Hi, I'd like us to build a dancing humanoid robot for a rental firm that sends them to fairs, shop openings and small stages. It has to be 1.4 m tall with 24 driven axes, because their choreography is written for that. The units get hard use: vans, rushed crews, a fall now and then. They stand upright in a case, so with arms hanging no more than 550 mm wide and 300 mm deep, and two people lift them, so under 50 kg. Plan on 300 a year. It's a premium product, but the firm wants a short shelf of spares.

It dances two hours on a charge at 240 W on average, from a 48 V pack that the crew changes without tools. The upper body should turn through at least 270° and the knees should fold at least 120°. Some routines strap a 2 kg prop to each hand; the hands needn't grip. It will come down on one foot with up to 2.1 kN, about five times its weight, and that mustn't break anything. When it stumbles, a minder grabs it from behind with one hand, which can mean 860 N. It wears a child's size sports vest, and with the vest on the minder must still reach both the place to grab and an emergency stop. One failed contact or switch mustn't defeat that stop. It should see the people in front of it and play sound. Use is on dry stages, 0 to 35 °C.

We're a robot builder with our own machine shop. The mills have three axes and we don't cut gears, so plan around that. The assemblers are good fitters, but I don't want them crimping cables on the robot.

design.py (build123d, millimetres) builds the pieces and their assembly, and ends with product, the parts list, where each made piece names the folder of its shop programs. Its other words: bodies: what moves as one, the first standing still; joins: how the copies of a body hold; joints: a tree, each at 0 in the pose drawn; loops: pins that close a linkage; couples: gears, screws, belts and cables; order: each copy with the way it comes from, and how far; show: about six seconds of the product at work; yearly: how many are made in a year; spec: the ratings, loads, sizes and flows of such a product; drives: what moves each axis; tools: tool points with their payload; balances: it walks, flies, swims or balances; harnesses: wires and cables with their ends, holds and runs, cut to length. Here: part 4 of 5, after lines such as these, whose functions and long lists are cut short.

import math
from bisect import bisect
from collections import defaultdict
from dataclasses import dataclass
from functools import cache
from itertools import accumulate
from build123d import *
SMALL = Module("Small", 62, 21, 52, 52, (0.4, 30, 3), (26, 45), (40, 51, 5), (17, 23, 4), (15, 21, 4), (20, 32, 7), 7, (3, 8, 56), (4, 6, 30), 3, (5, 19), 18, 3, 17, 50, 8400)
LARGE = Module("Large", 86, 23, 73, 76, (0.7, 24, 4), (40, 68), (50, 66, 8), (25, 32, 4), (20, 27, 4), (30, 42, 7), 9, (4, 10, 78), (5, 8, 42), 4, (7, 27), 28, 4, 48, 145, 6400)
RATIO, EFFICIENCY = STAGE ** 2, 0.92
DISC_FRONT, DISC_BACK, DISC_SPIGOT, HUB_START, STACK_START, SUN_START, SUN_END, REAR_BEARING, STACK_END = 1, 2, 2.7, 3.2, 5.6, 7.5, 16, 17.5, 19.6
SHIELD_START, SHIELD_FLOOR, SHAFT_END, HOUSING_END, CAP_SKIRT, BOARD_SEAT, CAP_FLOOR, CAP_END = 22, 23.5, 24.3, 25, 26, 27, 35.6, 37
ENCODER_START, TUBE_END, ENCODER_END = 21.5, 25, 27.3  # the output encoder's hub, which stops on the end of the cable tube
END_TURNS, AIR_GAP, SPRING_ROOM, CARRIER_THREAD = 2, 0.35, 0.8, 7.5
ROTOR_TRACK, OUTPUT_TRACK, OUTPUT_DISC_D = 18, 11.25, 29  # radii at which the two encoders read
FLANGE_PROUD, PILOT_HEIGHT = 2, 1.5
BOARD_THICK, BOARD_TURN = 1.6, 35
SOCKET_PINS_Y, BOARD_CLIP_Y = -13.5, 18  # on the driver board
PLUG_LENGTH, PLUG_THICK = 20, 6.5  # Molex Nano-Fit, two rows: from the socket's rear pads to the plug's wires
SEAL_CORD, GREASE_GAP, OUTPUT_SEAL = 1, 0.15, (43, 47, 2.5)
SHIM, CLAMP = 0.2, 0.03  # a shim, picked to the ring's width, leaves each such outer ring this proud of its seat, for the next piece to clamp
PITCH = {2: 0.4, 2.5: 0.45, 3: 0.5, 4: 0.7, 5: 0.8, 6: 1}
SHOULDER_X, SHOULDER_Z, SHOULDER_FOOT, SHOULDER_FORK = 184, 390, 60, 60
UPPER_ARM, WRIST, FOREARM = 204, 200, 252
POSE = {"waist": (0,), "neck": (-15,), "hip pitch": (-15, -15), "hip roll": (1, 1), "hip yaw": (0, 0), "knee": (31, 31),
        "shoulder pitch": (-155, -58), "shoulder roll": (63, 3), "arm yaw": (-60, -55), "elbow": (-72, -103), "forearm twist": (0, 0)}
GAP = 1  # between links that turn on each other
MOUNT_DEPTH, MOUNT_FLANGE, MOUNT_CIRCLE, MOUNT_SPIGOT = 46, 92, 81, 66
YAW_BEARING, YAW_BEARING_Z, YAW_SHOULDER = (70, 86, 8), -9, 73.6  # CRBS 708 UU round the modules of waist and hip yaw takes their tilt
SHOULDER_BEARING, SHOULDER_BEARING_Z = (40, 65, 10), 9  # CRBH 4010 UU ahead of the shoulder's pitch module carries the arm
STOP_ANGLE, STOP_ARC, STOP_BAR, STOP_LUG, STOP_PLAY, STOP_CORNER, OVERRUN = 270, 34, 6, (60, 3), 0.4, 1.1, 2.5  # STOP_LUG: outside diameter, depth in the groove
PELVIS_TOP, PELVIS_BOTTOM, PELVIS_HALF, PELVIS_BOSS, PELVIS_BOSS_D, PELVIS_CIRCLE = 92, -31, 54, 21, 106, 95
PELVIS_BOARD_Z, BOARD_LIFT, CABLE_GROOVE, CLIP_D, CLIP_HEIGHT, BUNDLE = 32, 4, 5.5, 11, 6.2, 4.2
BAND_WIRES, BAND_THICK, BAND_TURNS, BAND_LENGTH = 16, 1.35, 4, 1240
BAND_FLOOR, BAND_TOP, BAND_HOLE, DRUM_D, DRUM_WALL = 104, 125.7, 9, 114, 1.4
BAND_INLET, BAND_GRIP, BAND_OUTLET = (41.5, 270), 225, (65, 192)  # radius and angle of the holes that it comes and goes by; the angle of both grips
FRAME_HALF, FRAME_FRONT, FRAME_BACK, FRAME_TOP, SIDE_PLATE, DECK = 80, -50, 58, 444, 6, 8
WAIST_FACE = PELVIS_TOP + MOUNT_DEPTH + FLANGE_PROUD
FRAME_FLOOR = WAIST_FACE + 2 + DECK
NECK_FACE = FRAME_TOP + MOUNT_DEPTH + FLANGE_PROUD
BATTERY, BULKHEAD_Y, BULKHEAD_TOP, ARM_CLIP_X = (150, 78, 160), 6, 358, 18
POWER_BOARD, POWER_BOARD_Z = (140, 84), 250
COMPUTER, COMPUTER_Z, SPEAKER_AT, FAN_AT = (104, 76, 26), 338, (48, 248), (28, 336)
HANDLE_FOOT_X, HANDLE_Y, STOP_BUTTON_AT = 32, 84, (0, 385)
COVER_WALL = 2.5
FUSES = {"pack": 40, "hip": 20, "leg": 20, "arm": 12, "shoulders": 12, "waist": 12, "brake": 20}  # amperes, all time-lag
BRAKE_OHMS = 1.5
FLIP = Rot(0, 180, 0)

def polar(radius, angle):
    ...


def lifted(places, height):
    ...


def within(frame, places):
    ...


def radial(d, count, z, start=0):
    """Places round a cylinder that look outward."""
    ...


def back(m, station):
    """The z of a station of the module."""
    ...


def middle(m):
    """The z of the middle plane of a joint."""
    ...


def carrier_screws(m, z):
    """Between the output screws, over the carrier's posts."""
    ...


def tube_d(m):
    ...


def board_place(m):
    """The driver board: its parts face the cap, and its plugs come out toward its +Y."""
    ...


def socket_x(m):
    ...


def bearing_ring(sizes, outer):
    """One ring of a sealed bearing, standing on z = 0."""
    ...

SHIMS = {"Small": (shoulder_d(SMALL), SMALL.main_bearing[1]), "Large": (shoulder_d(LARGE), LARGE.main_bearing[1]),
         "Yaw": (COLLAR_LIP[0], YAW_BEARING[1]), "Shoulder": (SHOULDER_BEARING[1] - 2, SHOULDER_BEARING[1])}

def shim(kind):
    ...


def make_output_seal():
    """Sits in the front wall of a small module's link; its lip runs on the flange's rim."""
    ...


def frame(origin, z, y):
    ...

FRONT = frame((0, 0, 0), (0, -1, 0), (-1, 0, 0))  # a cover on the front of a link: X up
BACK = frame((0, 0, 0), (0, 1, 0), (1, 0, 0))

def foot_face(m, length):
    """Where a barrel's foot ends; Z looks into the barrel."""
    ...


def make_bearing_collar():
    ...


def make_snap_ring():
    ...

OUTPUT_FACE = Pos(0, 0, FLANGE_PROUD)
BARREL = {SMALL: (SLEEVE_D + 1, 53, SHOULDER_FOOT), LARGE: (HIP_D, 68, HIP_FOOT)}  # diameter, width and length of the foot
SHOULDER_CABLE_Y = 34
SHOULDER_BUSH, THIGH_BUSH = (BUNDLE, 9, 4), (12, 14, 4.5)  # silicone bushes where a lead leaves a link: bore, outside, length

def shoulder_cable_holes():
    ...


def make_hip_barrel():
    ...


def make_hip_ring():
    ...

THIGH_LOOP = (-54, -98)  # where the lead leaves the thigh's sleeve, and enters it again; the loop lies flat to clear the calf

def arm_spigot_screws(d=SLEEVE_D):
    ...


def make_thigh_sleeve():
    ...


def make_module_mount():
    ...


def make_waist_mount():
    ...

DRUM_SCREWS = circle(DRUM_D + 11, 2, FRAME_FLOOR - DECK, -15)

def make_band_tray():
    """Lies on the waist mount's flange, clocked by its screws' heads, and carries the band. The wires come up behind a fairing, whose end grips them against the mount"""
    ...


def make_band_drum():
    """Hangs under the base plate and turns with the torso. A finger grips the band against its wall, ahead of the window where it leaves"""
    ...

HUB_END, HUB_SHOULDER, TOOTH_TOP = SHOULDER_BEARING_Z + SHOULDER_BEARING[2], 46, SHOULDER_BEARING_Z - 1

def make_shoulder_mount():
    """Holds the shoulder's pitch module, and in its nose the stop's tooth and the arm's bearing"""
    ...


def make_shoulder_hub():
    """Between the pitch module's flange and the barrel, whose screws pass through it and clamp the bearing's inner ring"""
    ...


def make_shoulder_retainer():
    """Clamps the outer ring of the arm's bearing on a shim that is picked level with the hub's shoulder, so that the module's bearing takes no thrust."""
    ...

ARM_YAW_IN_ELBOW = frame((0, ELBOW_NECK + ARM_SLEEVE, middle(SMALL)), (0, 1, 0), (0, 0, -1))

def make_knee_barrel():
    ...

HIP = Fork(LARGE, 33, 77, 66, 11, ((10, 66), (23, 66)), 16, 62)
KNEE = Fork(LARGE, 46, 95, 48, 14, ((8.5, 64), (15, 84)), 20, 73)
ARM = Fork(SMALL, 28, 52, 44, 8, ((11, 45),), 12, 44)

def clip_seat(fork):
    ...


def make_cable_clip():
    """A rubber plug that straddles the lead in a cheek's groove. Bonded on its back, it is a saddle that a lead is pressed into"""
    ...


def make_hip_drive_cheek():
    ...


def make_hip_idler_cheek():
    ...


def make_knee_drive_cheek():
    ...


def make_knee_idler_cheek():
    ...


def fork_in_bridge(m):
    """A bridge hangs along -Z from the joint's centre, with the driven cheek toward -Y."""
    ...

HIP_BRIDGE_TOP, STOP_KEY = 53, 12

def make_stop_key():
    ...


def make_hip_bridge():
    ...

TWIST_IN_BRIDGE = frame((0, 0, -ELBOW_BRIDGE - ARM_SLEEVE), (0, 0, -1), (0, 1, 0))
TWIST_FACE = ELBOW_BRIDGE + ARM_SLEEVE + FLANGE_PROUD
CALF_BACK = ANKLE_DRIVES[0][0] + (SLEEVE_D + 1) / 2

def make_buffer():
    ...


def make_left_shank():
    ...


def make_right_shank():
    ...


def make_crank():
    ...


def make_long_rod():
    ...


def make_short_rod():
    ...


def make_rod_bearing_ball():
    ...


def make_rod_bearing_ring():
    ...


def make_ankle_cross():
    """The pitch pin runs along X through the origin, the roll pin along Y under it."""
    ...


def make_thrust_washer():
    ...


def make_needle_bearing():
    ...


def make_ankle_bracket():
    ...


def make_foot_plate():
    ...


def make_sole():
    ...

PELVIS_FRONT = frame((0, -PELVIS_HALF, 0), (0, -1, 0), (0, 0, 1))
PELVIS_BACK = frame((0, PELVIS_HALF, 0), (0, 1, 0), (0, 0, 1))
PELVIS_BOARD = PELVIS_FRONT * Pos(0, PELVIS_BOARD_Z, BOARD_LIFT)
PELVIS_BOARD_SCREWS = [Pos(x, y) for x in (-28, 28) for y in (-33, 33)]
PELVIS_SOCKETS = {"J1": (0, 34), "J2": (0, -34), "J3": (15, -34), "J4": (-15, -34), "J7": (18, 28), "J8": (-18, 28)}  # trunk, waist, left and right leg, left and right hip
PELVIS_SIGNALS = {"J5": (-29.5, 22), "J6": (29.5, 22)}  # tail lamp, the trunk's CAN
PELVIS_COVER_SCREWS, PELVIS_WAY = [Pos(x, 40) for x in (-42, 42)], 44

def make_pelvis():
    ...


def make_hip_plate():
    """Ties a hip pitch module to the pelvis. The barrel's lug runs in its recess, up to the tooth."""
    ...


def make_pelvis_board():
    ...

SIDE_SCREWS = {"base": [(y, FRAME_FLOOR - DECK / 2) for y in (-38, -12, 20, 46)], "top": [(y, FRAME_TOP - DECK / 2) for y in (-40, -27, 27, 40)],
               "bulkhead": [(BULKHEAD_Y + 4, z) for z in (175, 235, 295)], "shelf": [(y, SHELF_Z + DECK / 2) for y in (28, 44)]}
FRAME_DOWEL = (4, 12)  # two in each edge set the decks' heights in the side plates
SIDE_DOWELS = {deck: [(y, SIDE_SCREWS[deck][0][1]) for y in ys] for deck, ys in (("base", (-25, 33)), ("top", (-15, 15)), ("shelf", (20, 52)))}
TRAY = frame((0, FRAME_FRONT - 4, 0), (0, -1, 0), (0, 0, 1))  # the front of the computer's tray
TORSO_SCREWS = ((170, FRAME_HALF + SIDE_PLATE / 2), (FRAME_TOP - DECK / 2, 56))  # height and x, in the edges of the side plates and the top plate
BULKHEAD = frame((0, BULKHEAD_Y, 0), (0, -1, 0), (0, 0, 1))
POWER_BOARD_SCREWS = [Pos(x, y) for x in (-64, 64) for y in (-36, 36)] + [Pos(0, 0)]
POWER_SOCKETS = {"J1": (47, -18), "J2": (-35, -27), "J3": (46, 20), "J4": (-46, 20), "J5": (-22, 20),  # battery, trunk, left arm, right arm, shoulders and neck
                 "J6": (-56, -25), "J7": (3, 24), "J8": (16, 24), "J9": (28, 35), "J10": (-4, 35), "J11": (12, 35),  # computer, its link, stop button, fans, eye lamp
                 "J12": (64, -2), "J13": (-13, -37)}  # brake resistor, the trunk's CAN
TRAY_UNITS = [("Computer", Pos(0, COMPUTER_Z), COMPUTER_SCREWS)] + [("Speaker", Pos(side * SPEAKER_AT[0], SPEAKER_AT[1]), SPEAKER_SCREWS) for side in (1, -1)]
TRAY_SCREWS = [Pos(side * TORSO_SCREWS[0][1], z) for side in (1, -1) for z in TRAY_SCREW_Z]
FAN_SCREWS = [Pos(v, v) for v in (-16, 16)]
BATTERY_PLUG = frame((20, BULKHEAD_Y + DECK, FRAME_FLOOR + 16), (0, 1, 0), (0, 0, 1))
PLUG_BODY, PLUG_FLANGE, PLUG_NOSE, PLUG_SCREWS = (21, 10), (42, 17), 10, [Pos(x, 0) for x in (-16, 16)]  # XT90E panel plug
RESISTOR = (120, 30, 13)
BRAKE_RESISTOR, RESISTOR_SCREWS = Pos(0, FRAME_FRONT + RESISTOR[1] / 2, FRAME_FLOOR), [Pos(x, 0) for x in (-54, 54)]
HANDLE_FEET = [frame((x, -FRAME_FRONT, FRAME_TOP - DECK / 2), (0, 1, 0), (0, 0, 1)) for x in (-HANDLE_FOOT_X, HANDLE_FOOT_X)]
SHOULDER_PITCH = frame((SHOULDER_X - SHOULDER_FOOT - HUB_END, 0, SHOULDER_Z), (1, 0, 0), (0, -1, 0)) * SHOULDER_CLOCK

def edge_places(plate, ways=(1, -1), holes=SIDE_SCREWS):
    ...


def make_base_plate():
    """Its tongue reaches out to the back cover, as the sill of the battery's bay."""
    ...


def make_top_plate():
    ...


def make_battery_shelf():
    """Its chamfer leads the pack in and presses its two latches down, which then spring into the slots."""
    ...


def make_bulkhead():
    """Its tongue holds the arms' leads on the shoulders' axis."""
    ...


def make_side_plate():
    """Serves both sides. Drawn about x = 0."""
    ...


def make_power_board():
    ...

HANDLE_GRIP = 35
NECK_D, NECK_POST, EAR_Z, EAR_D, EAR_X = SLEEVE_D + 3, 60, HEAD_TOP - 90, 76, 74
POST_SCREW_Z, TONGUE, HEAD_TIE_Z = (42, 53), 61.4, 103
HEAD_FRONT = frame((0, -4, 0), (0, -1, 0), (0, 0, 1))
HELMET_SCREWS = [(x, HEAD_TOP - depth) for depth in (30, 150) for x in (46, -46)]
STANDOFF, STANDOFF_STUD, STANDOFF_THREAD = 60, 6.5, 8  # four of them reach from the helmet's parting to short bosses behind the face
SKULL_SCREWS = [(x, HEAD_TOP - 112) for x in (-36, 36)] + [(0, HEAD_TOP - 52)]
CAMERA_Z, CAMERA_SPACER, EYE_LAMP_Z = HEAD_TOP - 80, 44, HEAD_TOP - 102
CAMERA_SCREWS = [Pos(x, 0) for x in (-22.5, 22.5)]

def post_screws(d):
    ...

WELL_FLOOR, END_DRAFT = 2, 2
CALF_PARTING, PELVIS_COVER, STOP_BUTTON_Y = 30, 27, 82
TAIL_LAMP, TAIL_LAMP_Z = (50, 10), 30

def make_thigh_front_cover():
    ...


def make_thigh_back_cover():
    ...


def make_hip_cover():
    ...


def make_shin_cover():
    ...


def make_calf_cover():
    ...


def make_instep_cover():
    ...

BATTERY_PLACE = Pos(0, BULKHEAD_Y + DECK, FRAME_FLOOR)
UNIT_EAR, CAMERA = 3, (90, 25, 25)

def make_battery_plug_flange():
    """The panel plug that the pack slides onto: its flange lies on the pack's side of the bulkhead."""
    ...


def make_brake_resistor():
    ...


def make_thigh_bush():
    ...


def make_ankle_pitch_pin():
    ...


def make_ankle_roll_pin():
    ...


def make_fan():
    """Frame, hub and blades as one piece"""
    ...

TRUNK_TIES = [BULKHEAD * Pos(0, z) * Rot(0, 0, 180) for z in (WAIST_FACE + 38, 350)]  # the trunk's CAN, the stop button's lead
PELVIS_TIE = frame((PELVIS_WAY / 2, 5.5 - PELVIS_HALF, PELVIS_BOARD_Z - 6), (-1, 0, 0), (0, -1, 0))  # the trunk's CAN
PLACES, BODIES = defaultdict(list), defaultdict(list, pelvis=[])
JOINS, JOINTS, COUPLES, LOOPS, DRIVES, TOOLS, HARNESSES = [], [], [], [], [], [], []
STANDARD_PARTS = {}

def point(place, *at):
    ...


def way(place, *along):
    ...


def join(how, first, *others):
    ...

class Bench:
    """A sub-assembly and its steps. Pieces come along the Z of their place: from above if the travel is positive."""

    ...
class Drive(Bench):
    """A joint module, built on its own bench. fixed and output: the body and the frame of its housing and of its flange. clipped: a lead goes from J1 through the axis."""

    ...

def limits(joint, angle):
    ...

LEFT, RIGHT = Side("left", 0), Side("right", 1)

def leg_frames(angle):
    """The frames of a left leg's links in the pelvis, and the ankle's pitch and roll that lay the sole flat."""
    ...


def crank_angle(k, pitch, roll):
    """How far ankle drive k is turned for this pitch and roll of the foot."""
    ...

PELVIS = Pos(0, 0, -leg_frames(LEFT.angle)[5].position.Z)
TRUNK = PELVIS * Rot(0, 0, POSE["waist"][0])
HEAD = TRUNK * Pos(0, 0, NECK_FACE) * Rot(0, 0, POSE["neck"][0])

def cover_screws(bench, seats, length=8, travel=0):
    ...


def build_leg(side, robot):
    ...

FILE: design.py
def build_arm(side, torso, later):
    """Mounts the shoulder's pitch drive on the torso; the rest of the arm follows once the covers are on."""
    angle, at = side.angle, lambda place: TRUNK * side(place)
    shoulder = Pos(SHOULDER_X, 0, SHOULDER_Z) * Rot(angle["shoulder pitch"], 0, 0)
    barrel = shoulder * frame((0, middle(SMALL), 0), (0, -1, 0), (-1, 0, 0))
    fork = shoulder * Rot(0, -angle["shoulder roll"], 0)
    crook = fork * Rot(0, 0, angle["arm yaw"]) * Pos(0, 0, -UPPER_ARM)
    elbow_seat = crook * Rot(0, 0, 90) * fork_in_bridge(SMALL)
    bridge = crook * Rot(angle["elbow"], 0, 0) * Rot(0, 0, 90)
    pitch = side.drive("shoulder pitch", SMALL, TRUNK, ("torso", SHOULDER_PITCH), ("shoulder", barrel * foot_face(SMALL, SHOULDER_FOOT + HUB_END)), dowel_length=30)
    roll = side.drive("shoulder roll", SMALL, TRUNK, ("shoulder", barrel * Rot(0, 0, -45)), ("shoulder fork", fork * fork_in_bridge(SMALL)), clipped=True)
    yaw = side.drive("arm yaw", SMALL, TRUNK, ("upper arm", elbow_seat * ARM_YAW_IN_ELBOW), ("shoulder fork", fork * Pos(0, 0, -SHOULDER_FORK - FLANGE_PROUD)), carried=True, clipped=True)
    elbow = side.drive("elbow", SMALL, TRUNK, ("upper arm", elbow_seat), ("forearm", bridge * fork_in_bridge(SMALL)), clipped=True)
    twist = side.drive("forearm twist", SMALL, TRUNK, ("forearm", bridge * TWIST_IN_BRIDGE), ("hand", bridge * TWIST_IN_BRIDGE * Rot(0, 0, angle["forearm twist"])))
    pitch.in_shoulder(torso)
    pitch.hold = torso.saddle("Bulkhead-1", TRUNK * BULKHEAD * Pos(side.hand * ARM_CLIP_X, SHOULDER_Z) * Rot(0, 0, -90 * side.hand))

    forearm = side.bench("forearm", "forearm")
    twist.link = forearm.put("Forearm sleeve", twist.place)
    twist.slide_into(forearm)
    wrist = forearm.put("Wrist", twist.face, 20, twist.driven)
    twist.bolt_on(forearm, 90)
    centre = twist.face * Pos(0, 0, FOREARM - TWIST_FACE)
    fist = forearm.put("Fist", centre, 30, twist.driven)
    join("glue", wrist, fist)
    TOOLS.append({"on": fist, "at": point(centre), "payload_kg": 2})
    forearm.put("Elbow bridge", at(bridge), 25)
    forearm.screws("ISO10642", 3, 8, within(twist.place, arm_spigot_screws()))

    arm = side.bench("arm", "upper arm")
    yaw.link = arm.put("Upper arm sleeve", yaw.place)
    yaw.slide_into(arm)
    arm.put("Shoulder bridge", at(fork) * Rot(0, 0, 90 - 90 * side.hand), 20, yaw.driven)
    yaw.bolt_on(arm, 35)
    elbow_bench = side.bench("elbow", "upper arm")
    elbow.link = elbow_bench.put(f"{side.name.title()} elbow barrel", elbow.place)
    elbow.slide_into(elbow_bench, closed=False)
    arm.take(elbow_bench, yaw.place, -25)
    arm.screws("ISO10642", 3, 8, within(yaw.place, arm_spigot_screws()))
    elbow.in_fork(arm, "Arm", ARM, forearm)

    roll.barrel = at(barrel)
    roll.link = later.put("Shoulder barrel", roll.barrel, 20, roll.body, pitch.place)
    pitch.bolt_inside(later, roll.barrel, 40, HUB_END - FLANGE_PROUD)
    roll.bush = later.put("Shoulder bush", roll.barrel * shoulder_cable_holes()[side.hand < 0], 15, roll.body)
    join("glue", roll.link, roll.bush)
    roll.slide_into(later, closed=False)
    join("glue", roll.link, later.put("Shoulder ring", roll.place * Pos(0, 0, SMALL.wall - 1.5), 15, roll.body))
    roll.in_fork(later, "Arm", ARM, arm)
    return pitch, roll, yaw, elbow, twist


def dowelled(deck, piece):
    bench = Bench(deck, "torso")
    plate = bench.put(piece, TRUNK)
    for place in lifted(within(TRUNK, edge_places(deck, holes=SIDE_DOWELS)), SIDE_PLATE - 1 - FRAME_DOWEL[1]):
        join("press", plate, bench.dowel(*FRAME_DOWEL, place))
    return bench


def build_frame(robot, waist):
    """The left side plate goes on the base's dowels, takes those of shelf and top plate, and the right one closes the frame."""
    sideways, side_x = TRUNK * Rot(0, 90, 0), FRAME_HALF + SIDE_PLATE / 2
    fasten = lambda side, *plates: robot.screws("ISO4762", 4, 12, lifted(within(TRUNK, [p for plate in plates for p in edge_places(plate, (side,))]), SIDE_PLATE))
    join("glue", waist.link, robot.put("Band tray", PELVIS, 55, "pelvis"))
    robot.put("Band drum", TRUNK, 45)
    waist.in_collar(robot, dowelled("base", "Base plate"))
    robot.put_all("Tapping screw", lifted(within(TRUNK, DRUM_SCREWS), UNIT_EAR), 20)
    robot.put("Brake resistor", TRUNK * BRAKE_RESISTOR, 20)
    robot.screws("ISO4762", 4, 10, lifted(within(TRUNK * BRAKE_RESISTOR, RESISTOR_SCREWS), 2))
    robot.put("Side plate", TRUNK * Pos(side_x, 0), 20, along=sideways)
    robot.put("Bulkhead", TRUNK, 20)
    fasten(1, "base", "bulkhead")
    for deck, piece in (("shelf", "Battery shelf"), ("top", "Top plate")):
        robot.take(dowelled(deck, piece), sideways, -20)
        fasten(1, deck)
    robot.put("Side plate", TRUNK * Pos(-side_x, 0), -20, along=sideways)
    fasten(-1, *SIDE_SCREWS)

    board = TRUNK * BULKHEAD * Pos(0, POWER_BOARD_Z, BOARD_LIFT)
    robot.put("Power board", board, 80)
    robot.screws("ISO7380", 3, 8, lifted(within(board, POWER_BOARD_SCREWS), BOARD_THICK))
    robot.put("Battery plug flange", TRUNK * BATTERY_PLUG, 80)
    robot.screws("ISO10642", 3, 10, lifted(within(TRUNK * BATTERY_PLUG, PLUG_SCREWS), UNIT_EAR))
    for side in (1, -1):
        fan = TRUNK * BULKHEAD * Pos(side * FAN_AT[0], FAN_AT[1])
        robot.put("Fan", fan, 80)
        robot.screws("ISO7380", 3, 16, lifted(within(fan, FAN_SCREWS), 10))


def build_tray(robot):
    tray = TRUNK * TRAY
    robot.put("Computer tray", tray, 20)
    robot.screws("ISO7380", 3, 10, within(tray, TRAY_SCREWS))
    for unit, place, holes in TRAY_UNITS:
        robot.put(unit, tray * place, 20)
        robot.screws("ISO7380", 3, 6, lifted(within(tray * place, holes), UNIT_EAR))


def build_head(robot, neck):
    robot.put("Neck post", HEAD, 20)
    neck.bolt_on(robot, 75)
    robot.put("Head bracket", HEAD, 35)
    robot.screws("ISO10642", 4, 12, within(HEAD, post_screws(NECK_D)))
    seat_frame = HEAD * HEAD_FRONT * Pos(0, CAMERA_Z)
    robot.put_all("Camera spacer", within(seat_frame, CAMERA_SCREWS), 20)
    robot.put("Camera", seat_frame * Pos(0, 0, CAMERA_SPACER), 20)
    robot.screws("ISO4762", 3, CAMERA_SPACER + 11, [seat_frame * p * Pos(0, 0, -8) * FLIP for p in CAMERA_SCREWS])
    join("glue", "Head bracket-1", robot.put("Eye lamp", HEAD * HEAD_FRONT * Pos(0, EYE_LAMP_Z), 90))


def build_helmet(robot):
    robot.put("Helmet back", HEAD * BACK, 45)
    cover_screws(robot, [HEAD * BACK * Pos(z, x, 4) for x, z in SKULL_SCREWS], travel=80)
    face = Bench("face", "head")
    join("glue", face.put("Helmet front", HEAD * FRONT), face.put("Visor", HEAD * FRONT, 80))
    face.put_all("Helmet standoff", [HEAD * FRONT * Pos(z, x) for x, z in HELMET_SCREWS], -70)
    robot.take(face, HEAD * FRONT, 80)
    cover_screws(robot, [HEAD * BACK * Pos(z, x) for x, z in HELMET_SCREWS], travel=70)
    ears = within(HEAD, radial(2 * EAR_X, 2, EAR_Z))
    robot.put_all("Ear", ears, 20)
    cover_screws(robot, ears, travel=20)


def dress_torso(robot):
    back_bench, button = Bench("back", "torso"), TRUNK * BACK * Pos(*STOP_BUTTON_AT[::-1], STOP_BUTTON_Y)
    back_bench.put("Back cover", TRUNK * BACK)
    back_bench.put("Stop button", button, 45)
    back_bench.put("Stop button nut", button * Pos(0, 0, -WELL_FLOOR), -30)
    robot.take(back_bench, TRUNK * BACK, 70)
    robot.put("Chest cover", TRUNK * FRONT, 90)
    for face, depths in ((FRONT, (-FRAME_FRONT, -FRAME_FRONT)), (BACK, (FRAME_BACK, -FRAME_FRONT))):
        cover_screws(robot, [TRUNK * face * Pos(z, side * x, depth) for (z, x), depth in zip(TORSO_SCREWS, depths) for side in (1, -1)], travel=35)
    join("snap", "Battery shelf-1", robot.put("Battery", TRUNK * BATTERY_PLACE, 90, along=TRUNK * BACK))
    join("sew", robot.put("Vest front", TRUNK * FRONT, 110), robot.put("Vest back", TRUNK * BACK, 95))
    feet = within(TRUNK, HANDLE_FEET)
    robot.put("Handle", feet[0] * Pos(-HANDLE_FOOT_X, 0), 40)
    robot.screws("ISO4762", 5, HANDLE_GRIP + 10, lifted(feet, HANDLE_GRIP), travel=60)


ROBOT = Bench("robot", "pelvis")
ROBOT.put("Pelvis", PELVIS)
LOW_CAN_TIE = ROBOT.tie("Pelvis-1", PELVIS * PELVIS_TIE)
WAIST_SEAT = Pos(0, 0, PELVIS_TOP + MOUNT_DEPTH)
WAIST = Drive("waist", SMALL, ("pelvis", PELVIS * WAIST_SEAT), ("torso", TRUNK * WAIST_SEAT)).axis(limits("waist", POSE["waist"][0]))
WAIST.in_mount(ROBOT, "Waist mount")
LEGS = {side: build_leg(side, ROBOT) for side in (LEFT, RIGHT)}
ROBOT.put("Pelvis board", PELVIS * PELVIS_BOARD, 20)
ROBOT.screws("ISO7380", 3, 6, lifted(within(PELVIS * PELVIS_BOARD, PELVIS_BOARD_SCREWS), BOARD_THICK))
PELVIS_WIRED = ROBOT.last()

ROBOT.body = "torso"
build_frame(ROBOT, WAIST)
HIGH_CAN_TIE, BUTTON_TIE = (ROBOT.tie("Bulkhead-1", TRUNK * face) for face in TRUNK_TIES)
NECK = Drive("neck", SMALL, ("torso", TRUNK * Pos(0, 0, FRAME_TOP + MOUNT_DEPTH) * Rot(0, 0, 180)), ("head", HEAD * OUTPUT_FACE.inverse()))
NECK.axis(limits("neck", POSE["neck"][0])).in_mount(ROBOT)
ARM_STEPS = Bench("arms", "torso")
ARMS = {side: build_arm(side, ROBOT, ARM_STEPS) for side in (LEFT, RIGHT)}
FRAME_WIRED = ROBOT.last()
build_tray(ROBOT)
ROBOT.body = "head"
build_head(ROBOT, NECK)
build_helmet(ROBOT)
ROBOT.body = "torso"
dress_torso(ROBOT)
ROBOT.steps += ARM_STEPS.steps

ROBOT.body = "pelvis"
TAIL = Bench("tail", "pelvis")
TAIL_LAMP_PLACE = PELVIS * PELVIS_BACK * Pos(0, TAIL_LAMP_Z, PELVIS_COVER - COVER_WALL)
join("glue", TAIL.put("Pelvis back cover", PELVIS * PELVIS_BACK), TAIL.put("Tail lamp", TAIL_LAMP_PLACE, -35))
ROBOT.take(TAIL, PELVIS * PELVIS_BACK, 40)
ROBOT.put("Pelvis front cover", PELVIS * PELVIS_FRONT, 40)
cover_screws(ROBOT, [PELVIS * face * p for face in (PELVIS_FRONT, PELVIS_BACK) for p in PELVIS_COVER_SCREWS])


# Rails
#   48 V pack (13S, 10 Ah): 5 A mean. The controller holds it to 40 A, and to 120 A for the 0.2 s of a jump. The main fuse also guards the trunk.
#   48 V drives, behind two switches in series, one for each contact of the stop button. Each branch has a fuse of at most half the main one:
#     each hip pitch drive, and the rest of each leg: 20 A, 30 A in a jump, on four contacts a pole that bear 24 A without end
#     each arm from its roll drive on, both shoulder pitch drives with the neck, and the waist: 12 A
#     the chopper of the brake resistor, which takes 2.2 kW at 57 V
#   12 V, 5 A from the power board, behind a 3 A fuse: computer. 12 V, 1 A: fans and eye lamp. 12 V, 1 A from the pelvis board: tail lamp. 5 V from the computer: camera.
#   Pin 1 of every XT plug is its minus pole.
# Each motor and its thermistor are soldered to the driver board of their module, which also reads both encoder rings; there are no brakes,
# but the boards of the leg drives short the windings when the power goes.
# One lead runs from driver to driver along each limb: J1 leads to the hollow axis, J2 to the slot in the cap. It has four fine-stranded wires a pole and a twisted CAN pair,
# all loose, so that it bears the joint's twist; it is clipped with the joint in the middle of its range.
# The leads come crimped and tested. Their bare contacts pass the bores, click into the housing, and come out again with an extractor.
# The inertial unit sits on the pelvis board. Camera and speakers hang on the computer; fans, eye lamp and stop button on the power board.

def points(place, *spots):
    return [point(place, *at) for at in spots]


def socket(board, reference, after, place, *at):
    """A plug on a board, and the point where its wires leave it."""
    return {"board": board, "ref": reference, "after": after, "keyed": "label"}, point(place, *at)


def terminal(copy, kind, place, at, out, row=(1, 0, 0), plug=0):
    end = {"on": copy, "by": kind, "at": point(place, *at), "out": way(place, *out), "row": way(place, *row)}
    return end, point(place, *(Vector(at) + Vector(out) * plug))


def threaded(end):
    """This end's contacts go through the bores first, and into their housing afterward."""
    return {**end[0], "fitted_in_place": True}, end[1]


def taped(copy, place, at, along):
    """Cloth tape that holds a lead where it doesn't move."""
    return [{"by": "tape", "on": copy, "at": point(place, *at), "along": way(place, *along)}]


def harness(name, after, route, wires, slack=0, cover=None, bare_to=None):
    """route: an end, points and holds, an end. Each free length is that of its way, and the longest takes the slack. bare_to: the hold at which the cover begins."""
    (first, here), *stations, (last, goal) = route
    holds, run, lengths = {}, ["a", 0], [1]
    for station in (*stations, goal):
        there = station["at"] if isinstance(station, dict) else station
        run[lengths[-1]] += 1.02 * math.dist(here, there)
        here = there
        if isinstance(station, dict):
            holds[f"h{len(lengths)}"] = station
            run += [f"h{len(lengths)}", 0]
            lengths.append(len(run) - 1)
        else:
            run.append("b" if station is goal else station)
    run[max(lengths, key=run.__getitem__)] += slack
    for k in lengths:
        run[k] = math.ceil(run[k])
    k = run.index(bare_to or "a")
    runs = [run[:k + 1]] * (k > 0) + [{"via": run[k:], "cover": cover} if cover else run]
    HARNESSES.append({"name": name, "after": after, "ends": {"a": first, "b": last}, "holds": holds, "runs": runs,
                      "wires": [[net, f"a.{pin}", f"b.{pin}", kind, amps] for pin, (net, kind, amps) in enumerate(wires, 1)]})


def supply(rail, amps, size):
    return [("GND", f"{size} black", amps), (rail, f"{size} red", amps)]


SUPPLY_WIRES = {"hip": "AWG20", "leg": "AWG20", "arm": "AWG22", "shoulders": "AWG22", "waist": "AWG22"}


def bus_pins(rail="+48V", can="CAN"):
    """The nets of a Nano-Fit 2x5, from pin 1 on."""
    return [net for line in "HL" for net in ("GND", "GND", f"{can}_{line}", rail, rail)]


TRUNK_PINS = (["GND"] * (BAND_WIRES // 4) + ["+48V"] * (BAND_WIRES // 4)) * 2


def bus_wire(first, second, size, amps):
    """Black and numbered, since the leads lie open in the cheeks' grooves."""
    net = first if first == second else f"{first}>{second}"
    if first.endswith(("_H", "_L")):
        return net, "AWG26 PTFE flex twisted pair black", 0.05
    return net, f"{size} PTFE flex black", amps


def bus(name, after, route, fuse, rail="+48V", can="CAN", **more):
    """A lead with 48 V and CAN. rail, can: their names at its first end."""
    harness(name, after, route, [bus_wire(*nets, SUPPLY_WIRES[fuse], FUSES[fuse] / 4) for nets in zip(bus_pins(rail, can), bus_pins())], **more)


def pair(plus, minus, amps=0.1, size="AWG28 PTFE"):
    return [(plus, f"{size} red", amps), (minus, f"{size} black", amps)]


PLUG_HEIGHT = BOARD_THICK + PLUG_THICK / 2
SLOT_MIDDLE = BOARD_SEAT + 5


def driver_plug(drive, reference):
    x = socket_x(drive.m) * (1 if reference == "J1" else -1)
    return socket(drive.board, reference, drive.plugged, drive.place * board_place(drive.m), x, SOCKET_PINS_Y + PLUG_LENGTH, PLUG_HEIGHT)


def along_tube(drive):
    return points(drive.place, (0, 0, back(drive.m, TUBE_END)), (0, 0, -22), (0, 0, 2))


def through_axis(drive, looped=False):
    """From J1 by the clip, which keeps the twist from the plug, to the cable tube, and out at the output flange.
    looped: it first leaves by the slot and comes back through the cap's middle, which gives a wide range more length on the axis."""
    x, board, end = socket_x(drive.m), drive.place * board_place(drive.m), back(drive.m, CAP_END)
    way_in = points(board, (0.5, 14, 6), (0, 3, 5.8))
    if looped:
        way_in = points(board, (-3, 18, 6)) + points(drive.place, (-2.5, 19, end), (-2, 19.5, end - 20), (-1, 16, end - 33), (0, 8, end - 38), (0, 0, end - 32), (0, 0, end - 15))
    return [threaded(driver_plug(drive, "J1")), *points(board, (x, 14, 5.5)), {**drive.hold, "after": drive.plugged}, *way_in, *along_tube(drive)]


def across_board(drive):
    """From J1 round the bush toward the slot."""
    return [driver_plug(drive, "J1"), *points(drive.place * board_place(drive.m), (11, 14, 5.5), (0, 19, 6))]


def out_sideways(drive):
    """From J2 out through the rim of the cap."""
    return [driver_plug(drive, "J2"), *points(drive.place, (0, drive.m.d / 2 - 3, back(drive.m, SLOT_MIDDLE)))]


def out_backward(drive, reference="J2"):
    """From a socket out through the floor of the cap; the two leads lie side by side in the slot."""
    start, x = ([driver_plug(drive, "J2")], 2.7) if reference == "J2" else (across_board(drive), -2.7)
    return [*start, *points(drive.place, (x, 22, back(drive.m, CAP_FLOOR - 1)), (x, 22, back(drive.m, CAP_END + 4)))]


def over_cheek(drive, fork):
    """From the output flange along the groove of the driven cheek, and in through it."""
    inner = drive.m.wall + GAP
    z = inner + fork.thick - CABLE_GROOVE / 2
    clip = {"by": drive.clip, "at": point(drive.turned * clip_seat(fork), 0, 0, BUNDLE / 2), "along": way(drive.turned, 0, -1, 0), "after": drive.clip}
    return [*points(drive.turned, (0, -2.5, z - 2.5), (0, -10, z)), clip, *points(drive.turned, (0, 3 - fork.cable, z - 2.5), (0, -fork.cable, inner - 3))]


def from_pelvis_board(reference, through):
    """From a socket of the pelvis board in through a point of its window."""
    place, (x, y) = PELVIS * PELVIS_BOARD, PELVIS_SOCKETS[reference]
    end = y - math.copysign(PLUG_LENGTH, y)
    plug = socket("Pelvis board-1", reference, PELVIS_WIRED, place, x, end, PLUG_HEIGHT)
    return [plug, *points(place, ((x + 2 * through[0]) / 3, (end + 2 * through[1]) / 3, 3), (*through, -5))]


XT90_REACH = (44.5, 6.6)  # from the pins of an angled socket to its plug's wires, and their height
POWER = TRUNK * BULKHEAD * Pos(0, POWER_BOARD_Z, BOARD_LIFT)


def power_plug(reference, upright=0, reach=(PLUG_LENGTH, PLUG_HEIGHT)):
    """upright: how high the plug stands, unless it lies on the board."""
    x, y = POWER_SOCKETS[reference]
    return socket("Power board-1", reference, FRAME_WIRED, POWER, x, y if upright else y + math.copysign(reach[0], y), upright or reach[1])


def threaded_end(way_out):
    """A way out of a module, run backward to a housing that goes on afterward."""
    return [*way_out[:0:-1], threaded(way_out[0])]


def wire_leg(side, pitch, roll, yaw, knee, lower):
    name, hand, slot = side.name.title(), side.hand, back(LARGE, SLOT_MIDDLE)
    along_housing = lambda drive: points(drive.place, (0, 46, slot + 14), (0, 45, slot + 3))
    can = side.name.upper()
    bus(f"{name} hip pitch lead", PELVIS_WIRED, [*from_pelvis_board("J7" if hand > 0 else "J8", (16 * hand, 0)), *out_sideways(pitch)[::-1]], "hip", f"+48V_{can}_HIP", can, slack=2)
    plug, *window_way = from_pelvis_board("J3" if hand > 0 else "J4", (9 * hand, -5))
    bus(f"{name} hip roll lead", PELVIS_WIRED, [plug, *window_way, {**pitch.hold, "after": pitch.hold["by"]}, *points(pitch.place, (0, 4, back(LARGE, CAP_END + 2))), *along_tube(pitch),
                                                *points(roll.place, (0, 48, middle(LARGE) - 3)), *along_housing(roll), *threaded_end(out_sideways(roll))], "leg", f"+48V_{can}", can)
    bus(f"{name} hip yaw lead", roll.plugged, [*through_axis(roll), *over_cheek(roll, HIP), *points(yaw.turned, (0, -15, 23), (0, -3, 14)), *through_axis(yaw, looped=True)[::-1]], "leg")
    top, bottom = THIGH_LOOP
    loop = [*points(yaw.place, (0, 37, top - 1), (0, 41, top - 10)), *taped(yaw.link, yaw.place, (0, 38.5, bottom + 15), (0, 0, -1)),
            *points(yaw.place, (0, 37, bottom + 5), (0, 30, bottom - 2), (-8 * hand, 10, bottom - 16))]
    plug, rim = out_sideways(yaw)
    bus(f"{name} knee lead", knee.plugged, [threaded(plug), rim, *loop, *points(knee.place, (0, 54, slot + 9)), *out_sideways(knee)[::-1]], "leg", cover="sleeve")
    upper, under = lower.drives
    shank, slot = PLACES[f"{name} shank"][0], back(SMALL, SLOT_MIDDLE)
    calf = [*points(shank, (14 * hand, -10, -73), (0, 0, -78)), *taped(lower.bone, shank, (-12 * hand, 29, -99.5), (-0.3 * hand, 0.9, -1)),
            *points(shank, (-18 * hand, 44, -118), (-21 * hand, 45, -130))]
    bus(f"{name} ankle lead", knee.plugged, [*through_axis(knee), *over_cheek(knee, KNEE), *calf, *out_sideways(upper)[::-1]], "leg")
    calf = [*points(shank, (-22 * hand, 42, -140), (-12 * hand, 51, -153)), *taped(lower.bone, shank, (0, CALF_BACK + 3.5, -171), (0.5 * hand, 0, -1)),
            *points(shank, (12 * hand, 51, -192), (22 * hand, 44, -205))]
    bus(f"{name} ankle link", under.plugged, [*across_board(upper), *points(upper.place * board_place(SMALL), (-11, 23, 6)), *calf, *out_sideways(under)[::-1]], "leg")

def wire_arm(side, pitch, roll, yaw, elbow, twist):
    name, hand = side.name.title(), side.hand
    rise = points(TRUNK, *[(hand * x, y, z) for x, y, z in ((42, -8, 301), (22, -14, 309), (7, -11, 324), (6, -9, 360), (6, -2, 378), (10, 1.5, 387))])
    z, slot = middle(SMALL), back(SMALL, SLOT_MIDDLE)
    in_barrel = lambda *spots: points(roll.barrel, *[(hand * x, y, h) for x, y, h in spots])
    grip = {"by": roll.bush, "at": in_barrel(((BARREL[SMALL][1] - SHOULDER_BUSH[2]) / 2, SHOULDER_CABLE_Y, z))[0], "along": way(roll.barrel, hand, 0, 0)}
    loop = [*in_barrel((0, 58, z), (1, 47, z), (5, 39, z), (13, SHOULDER_CABLE_Y, z)), grip, *in_barrel((44, 35, z), (57, 38, z - 7), (57, 38, slot + 7), (44, 35, slot), (28, 28, slot))]
    bus(f"{name} shoulder roll lead", roll.plugged, [power_plug("J3" if hand > 0 else "J4"), *rise, {**pitch.hold, "after": FRAME_WIRED}, *along_tube(pitch), *loop, *threaded_end(out_sideways(roll))],
        "arm", f"+48V_{side.name.upper()}", side.name.upper(), slack=-2, cover="sleeve", bare_to="h2")
    bus(f"{name} arm yaw lead", roll.plugged, [*through_axis(roll), *over_cheek(roll, ARM), *points(yaw.turned, (0, -13, 17), (0, -3, 11)), *through_axis(yaw, looped=True)[::-1]], "arm")
    plug, *floor = out_backward(yaw)
    bus(f"{name} elbow lead", elbow.plugged, [threaded(plug), *floor, *points(elbow.place, (0, 42, slot + 3)), *out_sideways(elbow)[::-1]], "arm")
    bus(f"{name} forearm lead", elbow.plugged, [*through_axis(elbow), *over_cheek(elbow, ARM), *points(elbow.turned, (0, -ARM.cable, -12)), *points(twist.place, (0, -5, -80), (0, 12, -73)), *out_backward(twist)[::-1]], "arm")


def wire_waist():
    """The trunk's supply runs in the wound band, and its CAN pair alone through the axis."""
    z, board = (BAND_FLOOR + BAND_TOP) / 2, PELVIS * PELVIS_BOARD
    inner, outer, wound = (YAW_SHOULDER + BAND_THICK) / 2, (DRUM_D - BAND_THICK) / 2, 360 * BAND_TURNS
    at = lambda place, r, a, height=z: point(place, *polar(r, a), height)
    hold = lambda place, r, a, lean=0, **by: {**by, "at": at(place, r, a), "along": way(place, *polar(1, a - 90 + lean), 0), "row": way(place)}
    mean = BAND_LENGTH / math.radians(wound)
    radius = lambda a: min(inner + a / 10, max(mean + (a - wound / 2) * BAND_THICK / 360, outer - (wound - a) / 20))
    spiral = [at(PELVIS, radius(a), BAND_GRIP - a) for a in range(12, wound, 12)]
    (low, _), *window_way = from_pelvis_board("J1", (0, 6))
    HARNESSES.append({
        "name": "Trunk band", "after": "Band drum-1", "ends": {"a": {**low, "after": "Band drum-1", "fitted_in_place": True}, "b": threaded(power_plug("J2"))[0]},
        "holds": {"fan": hold(PELVIS, inner + 2, BAND_GRIP + 28, -8), "hub": hold(PELVIS, inner, BAND_GRIP, by="Band tray-1"),
                  "rim": hold(TRUNK, outer, BAND_GRIP, by="Band drum-1"), "gather": hold(TRUNK, outer + 3.5, BAND_GRIP - 18, 18)},
        "runs": [["a", 106, *window_way, at(PELVIS, *BAND_INLET, 60), at(PELVIS, *BAND_INLET, BAND_FLOOR), "fan"],
                 {"via": ["fan", 19, "hub", BAND_LENGTH, *spiral, "rim", 19, "gather"], "cover": "bonded"},
                 ["gather", 108, at(TRUNK, *BAND_OUTLET, z + 12), at(TRUNK, *BAND_OUTLET, FRAME_FLOOR + 3), *points(TRUNK, (-40, -5, 188)), "b"]],
        "wires": [[net, f"a.{pin}", f"b.{pin}", *bus_wire(net, net, SUPPLY_WIRES["leg"], 2 * FUSES["pack"] / BAND_WIRES)[1:]] for pin, net in enumerate(TRUNK_PINS, 1)]})
    z = WAIST_FACE
    down = [*points(TRUNK, (-11, -16, z + 66), (-4, -8, z + 54)), HIGH_CAN_TIE,
            *points(TRUNK, (0, 0, z + 10), (0, 0, z - 35), (0, 0, z - 66), (4, -12, z - 92), (15, -34, z - 111)),
            LOW_CAN_TIE, *points(board, (18, -6, 4), (22, 0, 13), (28, 14, 16))]
    harness("Trunk CAN lead", FRAME_WIRED, [threaded(power_plug("J13", 8)), *down, socket("Pelvis board-1", "J6", PELVIS_WIRED, board, *PELVIS_SIGNALS["J6"], 8)],
            [bus_wire(net, net, None, None) for net in ("TRUNK_H", "TRUNK_L")], cover="twisted")
    bus("Waist lead", PELVIS_WIRED, [*from_pelvis_board("J2", (0, -5)), *points(PELVIS, (0, -40, 29), (-3, -25, 44), (-6, 0, 55), (0, 18, 64)), *out_backward(WAIST)[::-1]], "waist", "+48V_WAIST", "TRUNK")


def wire_trunk():
    left, right = ARMS[LEFT][0], ARMS[RIGHT][0]
    bus("Right shoulder pitch lead", FRAME_WIRED, [power_plug("J5"), *points(TRUNK, (-24, -9, 299), (-30, -24, 318), (-30, -24, 368), (-33, -22, 384)), *out_backward(right)[::-1]],
        "shoulders", "+48V_SHOULDERS", "RIGHT")
    bus("Neck lead", FRAME_WIRED, [*out_backward(right, "J1"), *points(TRUNK, (-22, -22, 398), (-6, -22, 412)), *out_backward(NECK)[::-1]], "shoulders")
    bus("Left shoulder pitch lead", FRAME_WIRED, [*out_backward(NECK, "J1"), *points(TRUNK, (6, -22, 412), (22, -22, 398)), *out_backward(left)[::-1]], "shoulders")
    inlet, at = terminal("Battery-1", "XT90", TRUNK * BATTERY_PLUG, (0, 0, -DECK), (0, 0, -1))
    harness("Battery lead", FRAME_WIRED, [({**inlet, "drawn": "Battery plug flange-1"}, at), *points(TRUNK, (23, -10, 165), (35, -15, 165), (46, -8, 173)), power_plug("J1", reach=XT90_REACH)],
            supply("PACK", FUSES["pack"], "8 mm2 PTFE flex"))
    resistor = terminal("Brake resistor-1", "lead", TRUNK * BRAKE_RESISTOR, (42, 0, RESISTOR[2]), (0, 0, 1), (0, 1, 0))
    harness("Brake lead", FRAME_WIRED, [resistor, *points(TRUNK, (52, -38, 195), (63, -42, 234)), power_plug("J12", 30)], pair("+48V_BRAKE", "BRAKE", FUSES["brake"], "AWG14 silicone")[::-1])

    computer, (_, height, _) = TRUNK * TRAY * Pos(0, COMPUTER_Z), COMPUTER
    port = lambda kind, x, edge, plug=6: terminal("Computer-1", kind, computer, (x, edge * height / 2, 9), (0, edge, 0), plug=plug)
    harness("Computer supply", "Speaker-2", [power_plug("J6", 20), *points(TRUNK, (-45, -36, 232), (-14, -48, 255), (-10, -61, 276)), port("XT30", -10, -1, 10)],
            supply("+12V_HOST", 2.1, "AWG20 silicone"))
    harness("Computer link", "Speaker-2", [power_plug("J7", 8), *points(TRUNK, (6, -30, 268), (8, -55, 274)), port("JST GH 3", 8, -1)],
            [(net, f"AWG28 PTFE {colour}", 0.01) for net, colour in (("HOST_TX", "white"), ("HOST_RX", "blue"), ("GND", "black"))])
    for side, reference in ((LEFT, "J9"), (RIGHT, "J10")):
        hand, k = side.hand, 1 if side is LEFT else 2
        speaker = terminal(f"Speaker-{k}", "lead", PLACES["Speaker"][k - 1], (-18 * hand, 0, 7), (-hand, 0, 0), (0, 1, 0))
        harness(f"{side.name.title()} speaker lead", "Speaker-2", [speaker, *points(TRUNK, (23 * hand, -62, 256), (28 * hand, -63, 280)), port("JST GH 2", 30 * hand, -1)], pair("SPK+", "SPK-", 0.5), 6)
        fan = terminal(f"Fan-{k}", "lead", PLACES["Fan"][k - 1], (10, -20, 5), (0, -1, 0))
        x = POWER_SOCKETS[reference][0]
        harness(f"{side.name.title()} fan lead", FRAME_WIRED, [fan, *points(TRUNK, (hand * FAN_AT[0] + 10, -5, 307), (x, -15, 293)), power_plug(reference, 8)], pair("+12V", "GND"))
    button = terminal("Stop button-1", "solder", PLACES["Stop button"][0], (0, 0, -24), (0, 0, -1))
    harness("Stop button lead", FRAME_WIRED, [button, *points(TRUNK, (12, 42, 396), (36, 30, 402), (14, 20, 404), (0, 6, 402), (0, 3, 385)),
                                              BUTTON_TIE, *points(TRUNK, (2, 0, 315), (16, -16, 284)), power_plug("J8", 8)],
            pair("STOP_A", "GND", 0.01) + pair("STOP_B", "GND", 0.01), 15)

    up_the_neck = lambda x: points(TRUNK, (x, -3, NECK_FACE - 78), (x, 0, NECK_FACE - 55), (x, 0, NECK_FACE), (x, 0, NECK_FACE + 40))
    camera = threaded(terminal("Camera-1", "JST GH 4", PLACES["Camera"][0], (-36, -CAMERA[1] / 2, 8), (0, -1, 0), plug=6))
    harness("Camera lead", "Eye lamp-1", [port("JST GH 4", -8, 1), *points(TRUNK, (-8, -54, 398), (-6, -25, 402)), *up_the_neck(-1.5), *points(HEAD, (-12, -24, 80), (-32, -52, 104)), camera],
            [(net, f"AWG28 PTFE {colour}", amps) for net, colour, amps in (("+5V", "red", 0.4), ("D-", "white", 0.01), ("D+", "green", 0.01), ("GND", "black", 0.4))], cover="twisted")
    lamp = terminal("Eye lamp-1", "solder", PLACES["Eye lamp"][0], (0, -5, 3), (0, -1, 0))
    tie = {"tie": "Head bracket-1", "at": point(HEAD, 0, -5, HEAD_TIE_Z), "along": way(HEAD)}
    harness("Eye lamp lead", "Eye lamp-1", [power_plug("J11", 8), *points(TRUNK, (8, -18, 298), (0, -15, 370)), *up_the_neck(1.5), tie, lamp], pair("+12V", "LAMP"))
    lamp = terminal("Tail lamp-1", "lead", TAIL_LAMP_PLACE, (0, 0, -5), (0, 0, -1))
    plug = socket("Pelvis board-1", "J5", "@tail", PELVIS * PELVIS_BOARD, *PELVIS_SIGNALS["J5"], 8)
    held = [*taped("Pelvis board-1", PELVIS * PELVIS_BOARD, (-10, 11, 0.8), (0, 0, 1)), *points(PELVIS * PELVIS_BOARD, (-13, 9, 12), (-24, 16, 16))]
    harness("Tail lamp lead", "@tail", [lamp, *points(PELVIS, (0, 40, 34), (0, 0, 44), (-9, -44, 43)), *held, plug], pair("+12V", "LAMP"), 30)


for limb in (LEFT, RIGHT):
    wire_leg(limb, *LEGS[limb])
    wire_arm(limb, *ARMS[limb])
wire_waist()
wire_trunk()


# ---------------------------------------------------------------- parts list

BLACK, ORANGE = "#222224 anodised", "#e8602c anodised"


def made(material, finish, *names):
    return {name: {"folder": name.lower().replace(" ", "_"), "material": material, "finish": finish} for name in names}


def bought(what, finish, **grams):
    return {name.replace("_", " "): {"bought": what, "finish": finish, "grams": weight} for name, weight in grams.items()}


def bearing_parts(name, kind, sizes, grams):
    return {f"{name} {which} ring": {"bought": f"{kind} {' x '.join(map(str, sizes))}", "material": "bearing steel 100Cr6", "finish": "steel", "grams": grams / 2}
            for which in ("inner", "outer")}


def module_parts(m, carrier_grams, *grams):
    motor = f"frameless outer-rotor brushless motor, stator {m.stator[1]} x {STACK_END - STACK_START}, 48 V, {m.peak / RATIO / EFFICIENCY:.2f} N m peak, with thermistor"
    gears = f"planetary reducer set 25:1, two stages, module {m.gears[0]}, case-hardened, hollow"
    units = (("stator", motor, "copper"), ("magnet ring", motor, "nickel"), ("ring gear", gears, "blackened steel"), ("sun", gears, "steel"),
             ("rotor encoder ring", f"magnetic encoder ring {2 * ROTOR_TRACK + 2}, NdFeB, 7 pole pairs, on a steel hub", "black plastic"),
             ("output encoder ring", f"magnetic nonius encoder disc {OUTPUT_DISC_D} for iC-MU, on a stepped steel hub, bore {tube_d(m)}", "black plastic"))
    return {**made("aluminium 7075-T6", BLACK, f"{m.name} housing", f"{m.name} cap", f"{m.name} idler cap"),
            **made("aluminium 7075-T6", "dark grey anodised" if m is SMALL else "aluminium", f"{m.name} flange"),
            **made("aluminium 6061-T6", BLACK, f"{m.name} shield"),
            **made("steel C45", "steel", f"{m.name} rotor shaft"),
            **made("stainless steel 304", "stainless steel", f"{m.name} cable tube"),
            **made("acetal (POM)", "white plastic", f"{m.name} tube bush"),
            **made("FR4", "green plastic", f"{m.name} driver board"),
            **{f"{m.name} {name}": {"bought": what, "finish": finish, "grams": weight} for (name, what, finish), weight in zip(units, grams)},
            f"{m.name} carrier": {"bought": gears, "finish": "steel", "grams": carrier_grams, "threads": [
                {"male": False, "d": m.mount[0], "pitch": PITCH[m.mount[0]], "from": point(p), "to": point(p, 0, 0, -CARRIER_THREAD)} for p in carrier_screws(m, -m.main_bearing[2])]},
            **bearing_parts(f"{m.name} main bearing", "crossed roller bearing" if m is SMALL else "sealed full-complement crossed roller bearing CRBS 508 V UU", m.main_bearing, 28 if m is SMALL else 84),
            **bearing_parts(f"{m.name} front bearing", "sealed ball bearing", m.front_bearing, 4 if m is SMALL else 7),
            **bearing_parts(f"{m.name} rotor bearing", "sealed ball bearing", m.rotor_bearing, 4 if m is SMALL else 6),
            **bearing_parts(f"{m.name} idler bearing", "sealed ball bearing", m.idler, 18 if m is SMALL else 25),
            f"{m.name} wave washer": {"bought": f"wave washer for a bearing of {m.rotor_bearing[1]}", "material": "spring steel", "finish": "blackened steel", "flexible": True},
            f"{m.name} gap filler": {"bought": "heat-conducting silicone adhesive, 3 W/m K, insulating", "material": "silicone", "finish": "#9a9aa0 rubber", "grams": 2 if m is SMALL else 7},
            f"{m.name} O-ring": {"bought": f"ORING {m.bore - 2 * SEAL_CORD}x{SEAL_CORD}", "material": "rubber NBR"}}


PIECES = {
    **made("aluminium 7075-T6", BLACK, "Pelvis", "Hip plate", "Hip barrel", "Hip drive cheek", "Hip idler cheek", "Hip bridge", "Thigh sleeve",
           "Knee barrel", "Knee drive cheek", "Knee idler cheek", "Left shank", "Right shank", "Crank", "Ankle bracket", "Shoulder barrel", "Shoulder bridge",
           "Arm drive cheek", "Arm idler cheek", "Handle", "Bearing collar", "Shoulder mount", "Shoulder hub", "Shoulder retainer"),
    **made("aluminium 6061-T6", BLACK, "Module mount", "Waist mount", "Upper arm sleeve", "Left elbow barrel", "Right elbow barrel", "Elbow bridge",
           "Forearm sleeve", "Wrist", "Neck post", "Head bracket"),
    **made("aluminium 6061-T6", "aluminium", "Base plate", "Side plate", "Bulkhead", "Battery shelf", "Computer tray", "Camera spacer"),
    **made("aluminium 7075-T6", "aluminium", "Foot plate", "Top plate"),
    **made("aluminium 6061-T6", ORANGE, "Hip ring", "Shoulder ring"),
    **made("aluminium 7075-T6", ORANGE, "Long rod", "Short rod"),
    **made("alloy steel 42CrMo4", "blackened steel", "Ankle cross"),
    **made("PC-ABS", "#b9babc paint", "Chest cover", "Back cover", "Helmet front", "Helmet back", "Pelvis front cover", "Pelvis back cover"),
    **made("PC-ABS", "#2b2b2d plastic", "Thigh front cover", "Thigh back cover", "Shin cover", "Calf cover", "Hip cover"),
    **made("PC-ABS", "#4a4846 plastic", "Instep cover"),
    **made("PC-ABS", "#8a5a4c paint", "Ear"),
    **made("PC", "#141416 plastic", "Visor"),
    **made("PA12", "#2b2b2d plastic", "Band tray", "Band drum"),
    **made("rubber", "#333333 rubber", "Sole", "Fist", "Cable clip"),
    **{panel: {"bought": "sleeveless sports vest, knitted polyester, child's size", "material": "fabric", "finish": "#58aee6 fabric", "grams": 25} for panel in ("Vest front", "Vest back")},
    **made("FR4", "green plastic", "Power board", "Pelvis board"),
    **module_parts(SMALL, 116, 105, 59, 41, 6, 5, 3),
    **module_parts(LARGE, 236, 238, 101, 80, 9, 5, 3),
    **bearing_parts("Yaw bearing", "sealed crossed roller bearing CRBS 708 UU", YAW_BEARING, 108),
    **bearing_parts("Shoulder bearing", "sealed crossed roller bearing CRBH 4010 UU", SHOULDER_BEARING, 150),
    **{f"{kind} shim": {"bought": f"shim ring {bore} x {d}, picked from {SHIM / 2 if kind == 'Shoulder' else SHIM} up in steps of 0.02", "material": "stainless spring steel 301", "finish": "stainless steel"}
       for kind, (bore, d) in SHIMS.items()},
    "Output seal": {"bought": "radial lip seal {} x {} x {}".format(*OUTPUT_SEAL), "material": "rubber NBR", "finish": "#333333 rubber", "grams": 1},
    **bought(f"parallel key DIN 6885 A {STOP_BAR} x {STOP_BAR} x {STOP_KEY}", "steel", Stop_key=3),
    "Snap ring": {"bought": "snap ring SW 70", "material": "spring steel", "finish": "blackened steel", "grams": 7, "flexible": True},
    "Thrust washer": {"bought": "sintered bronze thrust washer 8 x 15 x 1", "material": "bronze", "finish": "bronze", "grams": 1},
    "Buffer": {"bought": "self-adhesive buffer 16 x 16 x 4, 90 Shore A", "material": "rubber", "finish": "#333333 rubber", "grams": 1.2},
    **bought(f"wire-wound braking resistor {BRAKE_OHMS} ohm 100 W, 2.5 kW for 0.5 s, with thermal fuse, in a flat aluminium housing", "aluminium", Brake_resistor=100),
    **bought("drawn cup needle bearing HK0810", "steel", Needle_bearing=3),
    **bought("hardened and ground dowel pin ISO 8734, 8 x 40", "steel", Ankle_pitch_pin=16),
    **bought("hardened and ground dowel pin ISO 8734, 8 x 50", "steel", Ankle_roll_pin=20),
    **bought("self-adhesive cable tie mount 9.5 x 9.5", "white plastic", Tie_mount=0.2),
    **bought(f"slit silicone cable grommet {BUNDLE} x 9", "#333333 rubber", Shoulder_bush=0.1),
    **bought("silicone cable bush 12 x 14", "#333333 rubber", Thigh_bush=0.2),
    **bought("panel plug XT90E with its flange", "yellow plastic", Battery_plug_flange=11),
    **bought("spherical plain bearing GEG6", "steel", Rod_bearing_ball=4, Rod_bearing_ring=4),
    **bought("lithium-ion battery pack 13S 48 V 10 Ah, 40 A and 120 A for 0.2 s, with two latches, grip, charging socket, power button, protection board, fuse and thermistor", "dark grey plastic", Battery=2700),
    **bought("four-core embedded computer 12 V 25 W with CAN, Wi-Fi and audio", BLACK, Computer=260),
    **bought("speaker 36 mm 4 ohm 3 W", "black plastic", Speaker=20),
    **bought("fan 40 x 10, 12 V 1 W", "black plastic", Fan=14),
    **bought("LED bar 12 V 1 W", "white plastic", Eye_lamp=6),
    **bought("LED lamp 12 V 1 W", "white plastic", Tail_lamp=7),
    "Camera": {"bought": "depth camera 90 x 25 x 25, 5 V 2 W", "finish": "aluminium", "grams": 75,
               "threads": [{"male": False, "d": 3, "pitch": 0.5, "from": point(p), "to": point(p, 0, 0, 4)} for p in CAMERA_SCREWS]},
    "Stop button": {"bought": "emergency stop button 16 mm, two break contacts 60 V 1 A", "finish": "red plastic", "grams": 18,
                    "threads": [{"male": True, "d": 16, "pitch": 1, "from": [0, 0, 0], "to": [0, 0, -12]}]},
    "Stop button nut": {"bought": "panel nut M16 x 1", "finish": "steel", "grams": 3,
                        "threads": [{"male": False, "d": 16, "pitch": 1, "from": [0, 0, 0], "to": [0, 0, -3]}]},
    "Helmet standoff": {"bought": f"hexagon standoff 5.5 x {STANDOFF}, M3 inside, with a thread-forming 2.9 stud for plastics", "finish": "nickel", "grams": 12,
                        "threads": [{"male": False, "d": 3, "pitch": PITCH[3], "from": [0, 0, 0], "to": [0, 0, STANDOFF_THREAD]},
                                    {"male": True, "d": 2.9, "pitch": -1.1, "from": [0, 0, STANDOFF], "to": [0, 0, STANDOFF + STANDOFF_STUD]}]},
    "Tapping screw": {"bought": "TAPPING 2.9x9.5"},
    **STANDARD_PARTS,
}


def dance_step(seconds, **changes):
    """The cranks keep the soles level."""
    angles = {**POSE, **{key.replace("_", " "): values for key, values in changes.items()}}
    move = {joint: angles[joint][0] - POSE[joint][0] for joint in ("waist", "neck")}
    for index, side in enumerate((LEFT, RIGHT)):
        goal = {joint: angles[joint][index] for joint in side.angle}
        move.update({f"{side.name} {joint}": goal[joint] - drawn for joint, drawn in side.angle.items()})
        for k, crank in enumerate(("upper crank", "lower crank")):
            move[f"{side.name} {crank}"] = round(crank_angle(k, *leg_frames(goal)[-2:]) - crank_angle(k, *leg_frames(side.angle)[-2:]), 1)
    return {"move": move, "seconds": seconds}


SHOW = [
    dance_step(1.3, waist=[25], neck=[-30], shoulder_pitch=(-60, -60), shoulder_roll=(80, 80), arm_yaw=(-20, -20), elbow=(-15, -15), forearm_twist=(90, 90),
               hip_pitch=(-65, -15), hip_roll=(12, 1), hip_yaw=(5, 0), knee=(92, 31)),
    dance_step(1.3, neck=[15], shoulder_pitch=(-58, -155), shoulder_roll=(3, 63), arm_yaw=(-55, -60), elbow=(-103, -72)),
    dance_step(1.3, waist=[-25], neck=[30], shoulder_pitch=(-60, -60), shoulder_roll=(80, 80), arm_yaw=(-20, -20), elbow=(-15, -15), forearm_twist=(-90, -90),
               hip_pitch=(-15, -65), hip_roll=(1, 12), hip_yaw=(0, 5), knee=(31, 92)),
    dance_step(1.1, neck=[0], shoulder_pitch=(-20, -20), shoulder_roll=(12, 12), arm_yaw=(0, 0), elbow=(-95, -95)),
    dance_step(1.1),
]


def copies(piece, name):
    return [place * piece for place in PLACES[name]]


if __name__ == "__main__":
    assembly = Compound(children=[
        *copies(make_pelvis(), "Pelvis"),  # Pelvis
        *copies(make_module_mount(), "Module mount"),  # Module mount
        *copies(make_waist_mount(), "Waist mount"),  # Waist mount
        *copies(make_band_tray(), "Band tray"),  # Band tray
        *copies(make_band_drum(), "Band drum"),  # Band drum
        *copies(make_bearing_collar(), "Bearing collar"),  # Bearing collar
        *copies(bearing_ring(YAW_BEARING, False), "Yaw bearing inner ring"),  # Yaw bearing inner ring
        *copies(bearing_ring(YAW_BEARING, True), "Yaw bearing outer ring"),  # Yaw bearing outer ring
        *copies(make_snap_ring(), "Snap ring"),  # Snap ring
        *copies(make_shoulder_mount(), "Shoulder mount"),  # Shoulder mount
        *copies(make_shoulder_hub(), "Shoulder hub"),  # Shoulder hub
        *copies(make_shoulder_retainer(), "Shoulder retainer"),  # Shoulder retainer
        *copies(bearing_ring(SHOULDER_BEARING, False), "Shoulder bearing inner ring"),  # Shoulder bearing inner ring
        *copies(bearing_ring(SHOULDER_BEARING, True), "Shoulder bearing outer ring"),  # Shoulder bearing outer ring
        *copies(shim("Small"), "Small shim"),  # Small shim
        *copies(shim("Large"), "Large shim"),  # Large shim
        *copies(shim("Yaw"), "Yaw shim"),  # Yaw shim
        *copies(shim("Shoulder"), "Shoulder shim"),  # Shoulder shim
        *copies(make_output_seal(), "Output seal"),  # Output seal
        *copies(make_stop_key(), "Stop key"),  # Stop key
        *copies(make_hip_plate(), "Hip plate"),  # Hip plate
        *copies(make_hip_barrel(), "Hip barrel"),  # Hip barrel
        *copies(make_hip_ring(), "Hip ring"),  # Hip ring
        *copies(make_hip_cover(), "Hip cover"),  # Hip cover
        *copies(make_thigh_sleeve(), "Thigh sleeve"),  # Thigh sleeve
        *copies(make_thigh_bush(), "Thigh bush"),  # Thigh bush
        *copies(make_hip_bridge(), "Hip bridge"),  # Hip bridge
        *copies(make_knee_barrel(), "Knee barrel"),  # Knee barrel
        *copies(make_thigh_front_cover(), "Thigh front cover"),  # Thigh front cover
        *copies(make_left_shank(), "Left shank"),  # Left shank
        *copies(make_crank(), "Crank"),  # Crank
        *copies(make_foot_plate(), "Foot plate"),  # Foot plate
        *copies(make_ankle_bracket(), "Ankle bracket"),  # Ankle bracket
        *copies(make_sole(), "Sole"),  # Sole
        *copies(make_ankle_cross(), "Ankle cross"),  # Ankle cross
        *copies(make_needle_bearing(), "Needle bearing"),  # Needle bearing
        *copies(make_thrust_washer(), "Thrust washer"),  # Thrust washer
        *copies(make_buffer(), "Buffer"),  # Buffer
        *copies(make_ankle_roll_pin(), "Ankle roll pin"),  # Ankle roll pin
        *copies(make_instep_cover(), "Instep cover"),  # Instep cover
        *copies(make_ankle_pitch_pin(), "Ankle pitch pin"),  # Ankle pitch pin
        *copies(make_long_rod(), "Long rod"),  # Long rod
        *copies(make_rod_bearing_ring(), "Rod bearing ring"),  # Rod bearing ring
        *copies(make_rod_bearing_ball(), "Rod bearing ball"),  # Rod bearing ball
        *copies(make_short_rod(), "Short rod"),  # Short rod
        *copies(make_shin_cover(), "Shin cover"),  # Shin cover
        *copies(make_knee_drive_cheek(), "Knee drive cheek"),  # Knee drive cheek
        *copies(make_cable_clip(), "Cable clip"),  # Cable clip
        *copies(make_knee_idler_cheek(), "Knee idler cheek"),  # Knee idler cheek
        *copies(bearing_ring(SMALL.idler, False), "Small idler bearing inner ring"),  # Small idler bearing inner ring
        *copies(bearing_ring(SMALL.idler, True), "Small idler bearing outer ring"),  # Small idler bearing outer ring
        *copies(bearing_ring(LARGE.idler, False), "Large idler bearing inner ring"),  # Large idler bearing inner ring
        *copies(bearing_ring(LARGE.idler, True), "Large idler bearing outer ring"),  # Large idler bearing outer ring
        *copies(make_thigh_back_cover(), "Thigh back cover"),  # Thigh back cover
        *copies(make_calf_cover(), "Calf cover"),  # Calf cover
        *copies(make_hip_drive_cheek(), "Hip drive cheek"),  # Hip drive cheek
        *copies(make_hip_idler_cheek(), "Hip idler cheek"),  # Hip idler cheek
        *copies(make_right_shank(), "Right shank"),  # Right shank
        *copies(make_pelvis_board(), "Pelvis board"),  # Pelvis board
        *copies(make_base_plate(), "Base plate"),  # Base plate
        *copies(make_bulkhead(), "Bulkhead"),  # Bulkhead
        *copies(make_side_plate(), "Side plate"),  # Side plate
        *copies(make_battery_shelf(), "Battery shelf"),  # Battery shelf
        *copies(make_top_plate(), "Top plate"),  # Top plate
        *copies(make_power_board(), "Power board"),  # Power board
        *copies(make_battery_plug_flange(), "Battery plug flange"),  # Battery plug flange
        *copies(make_brake_resistor(), "Brake resistor"),  # Brake resistor
        *copies(make_fan(), "Fan"),  # Fan
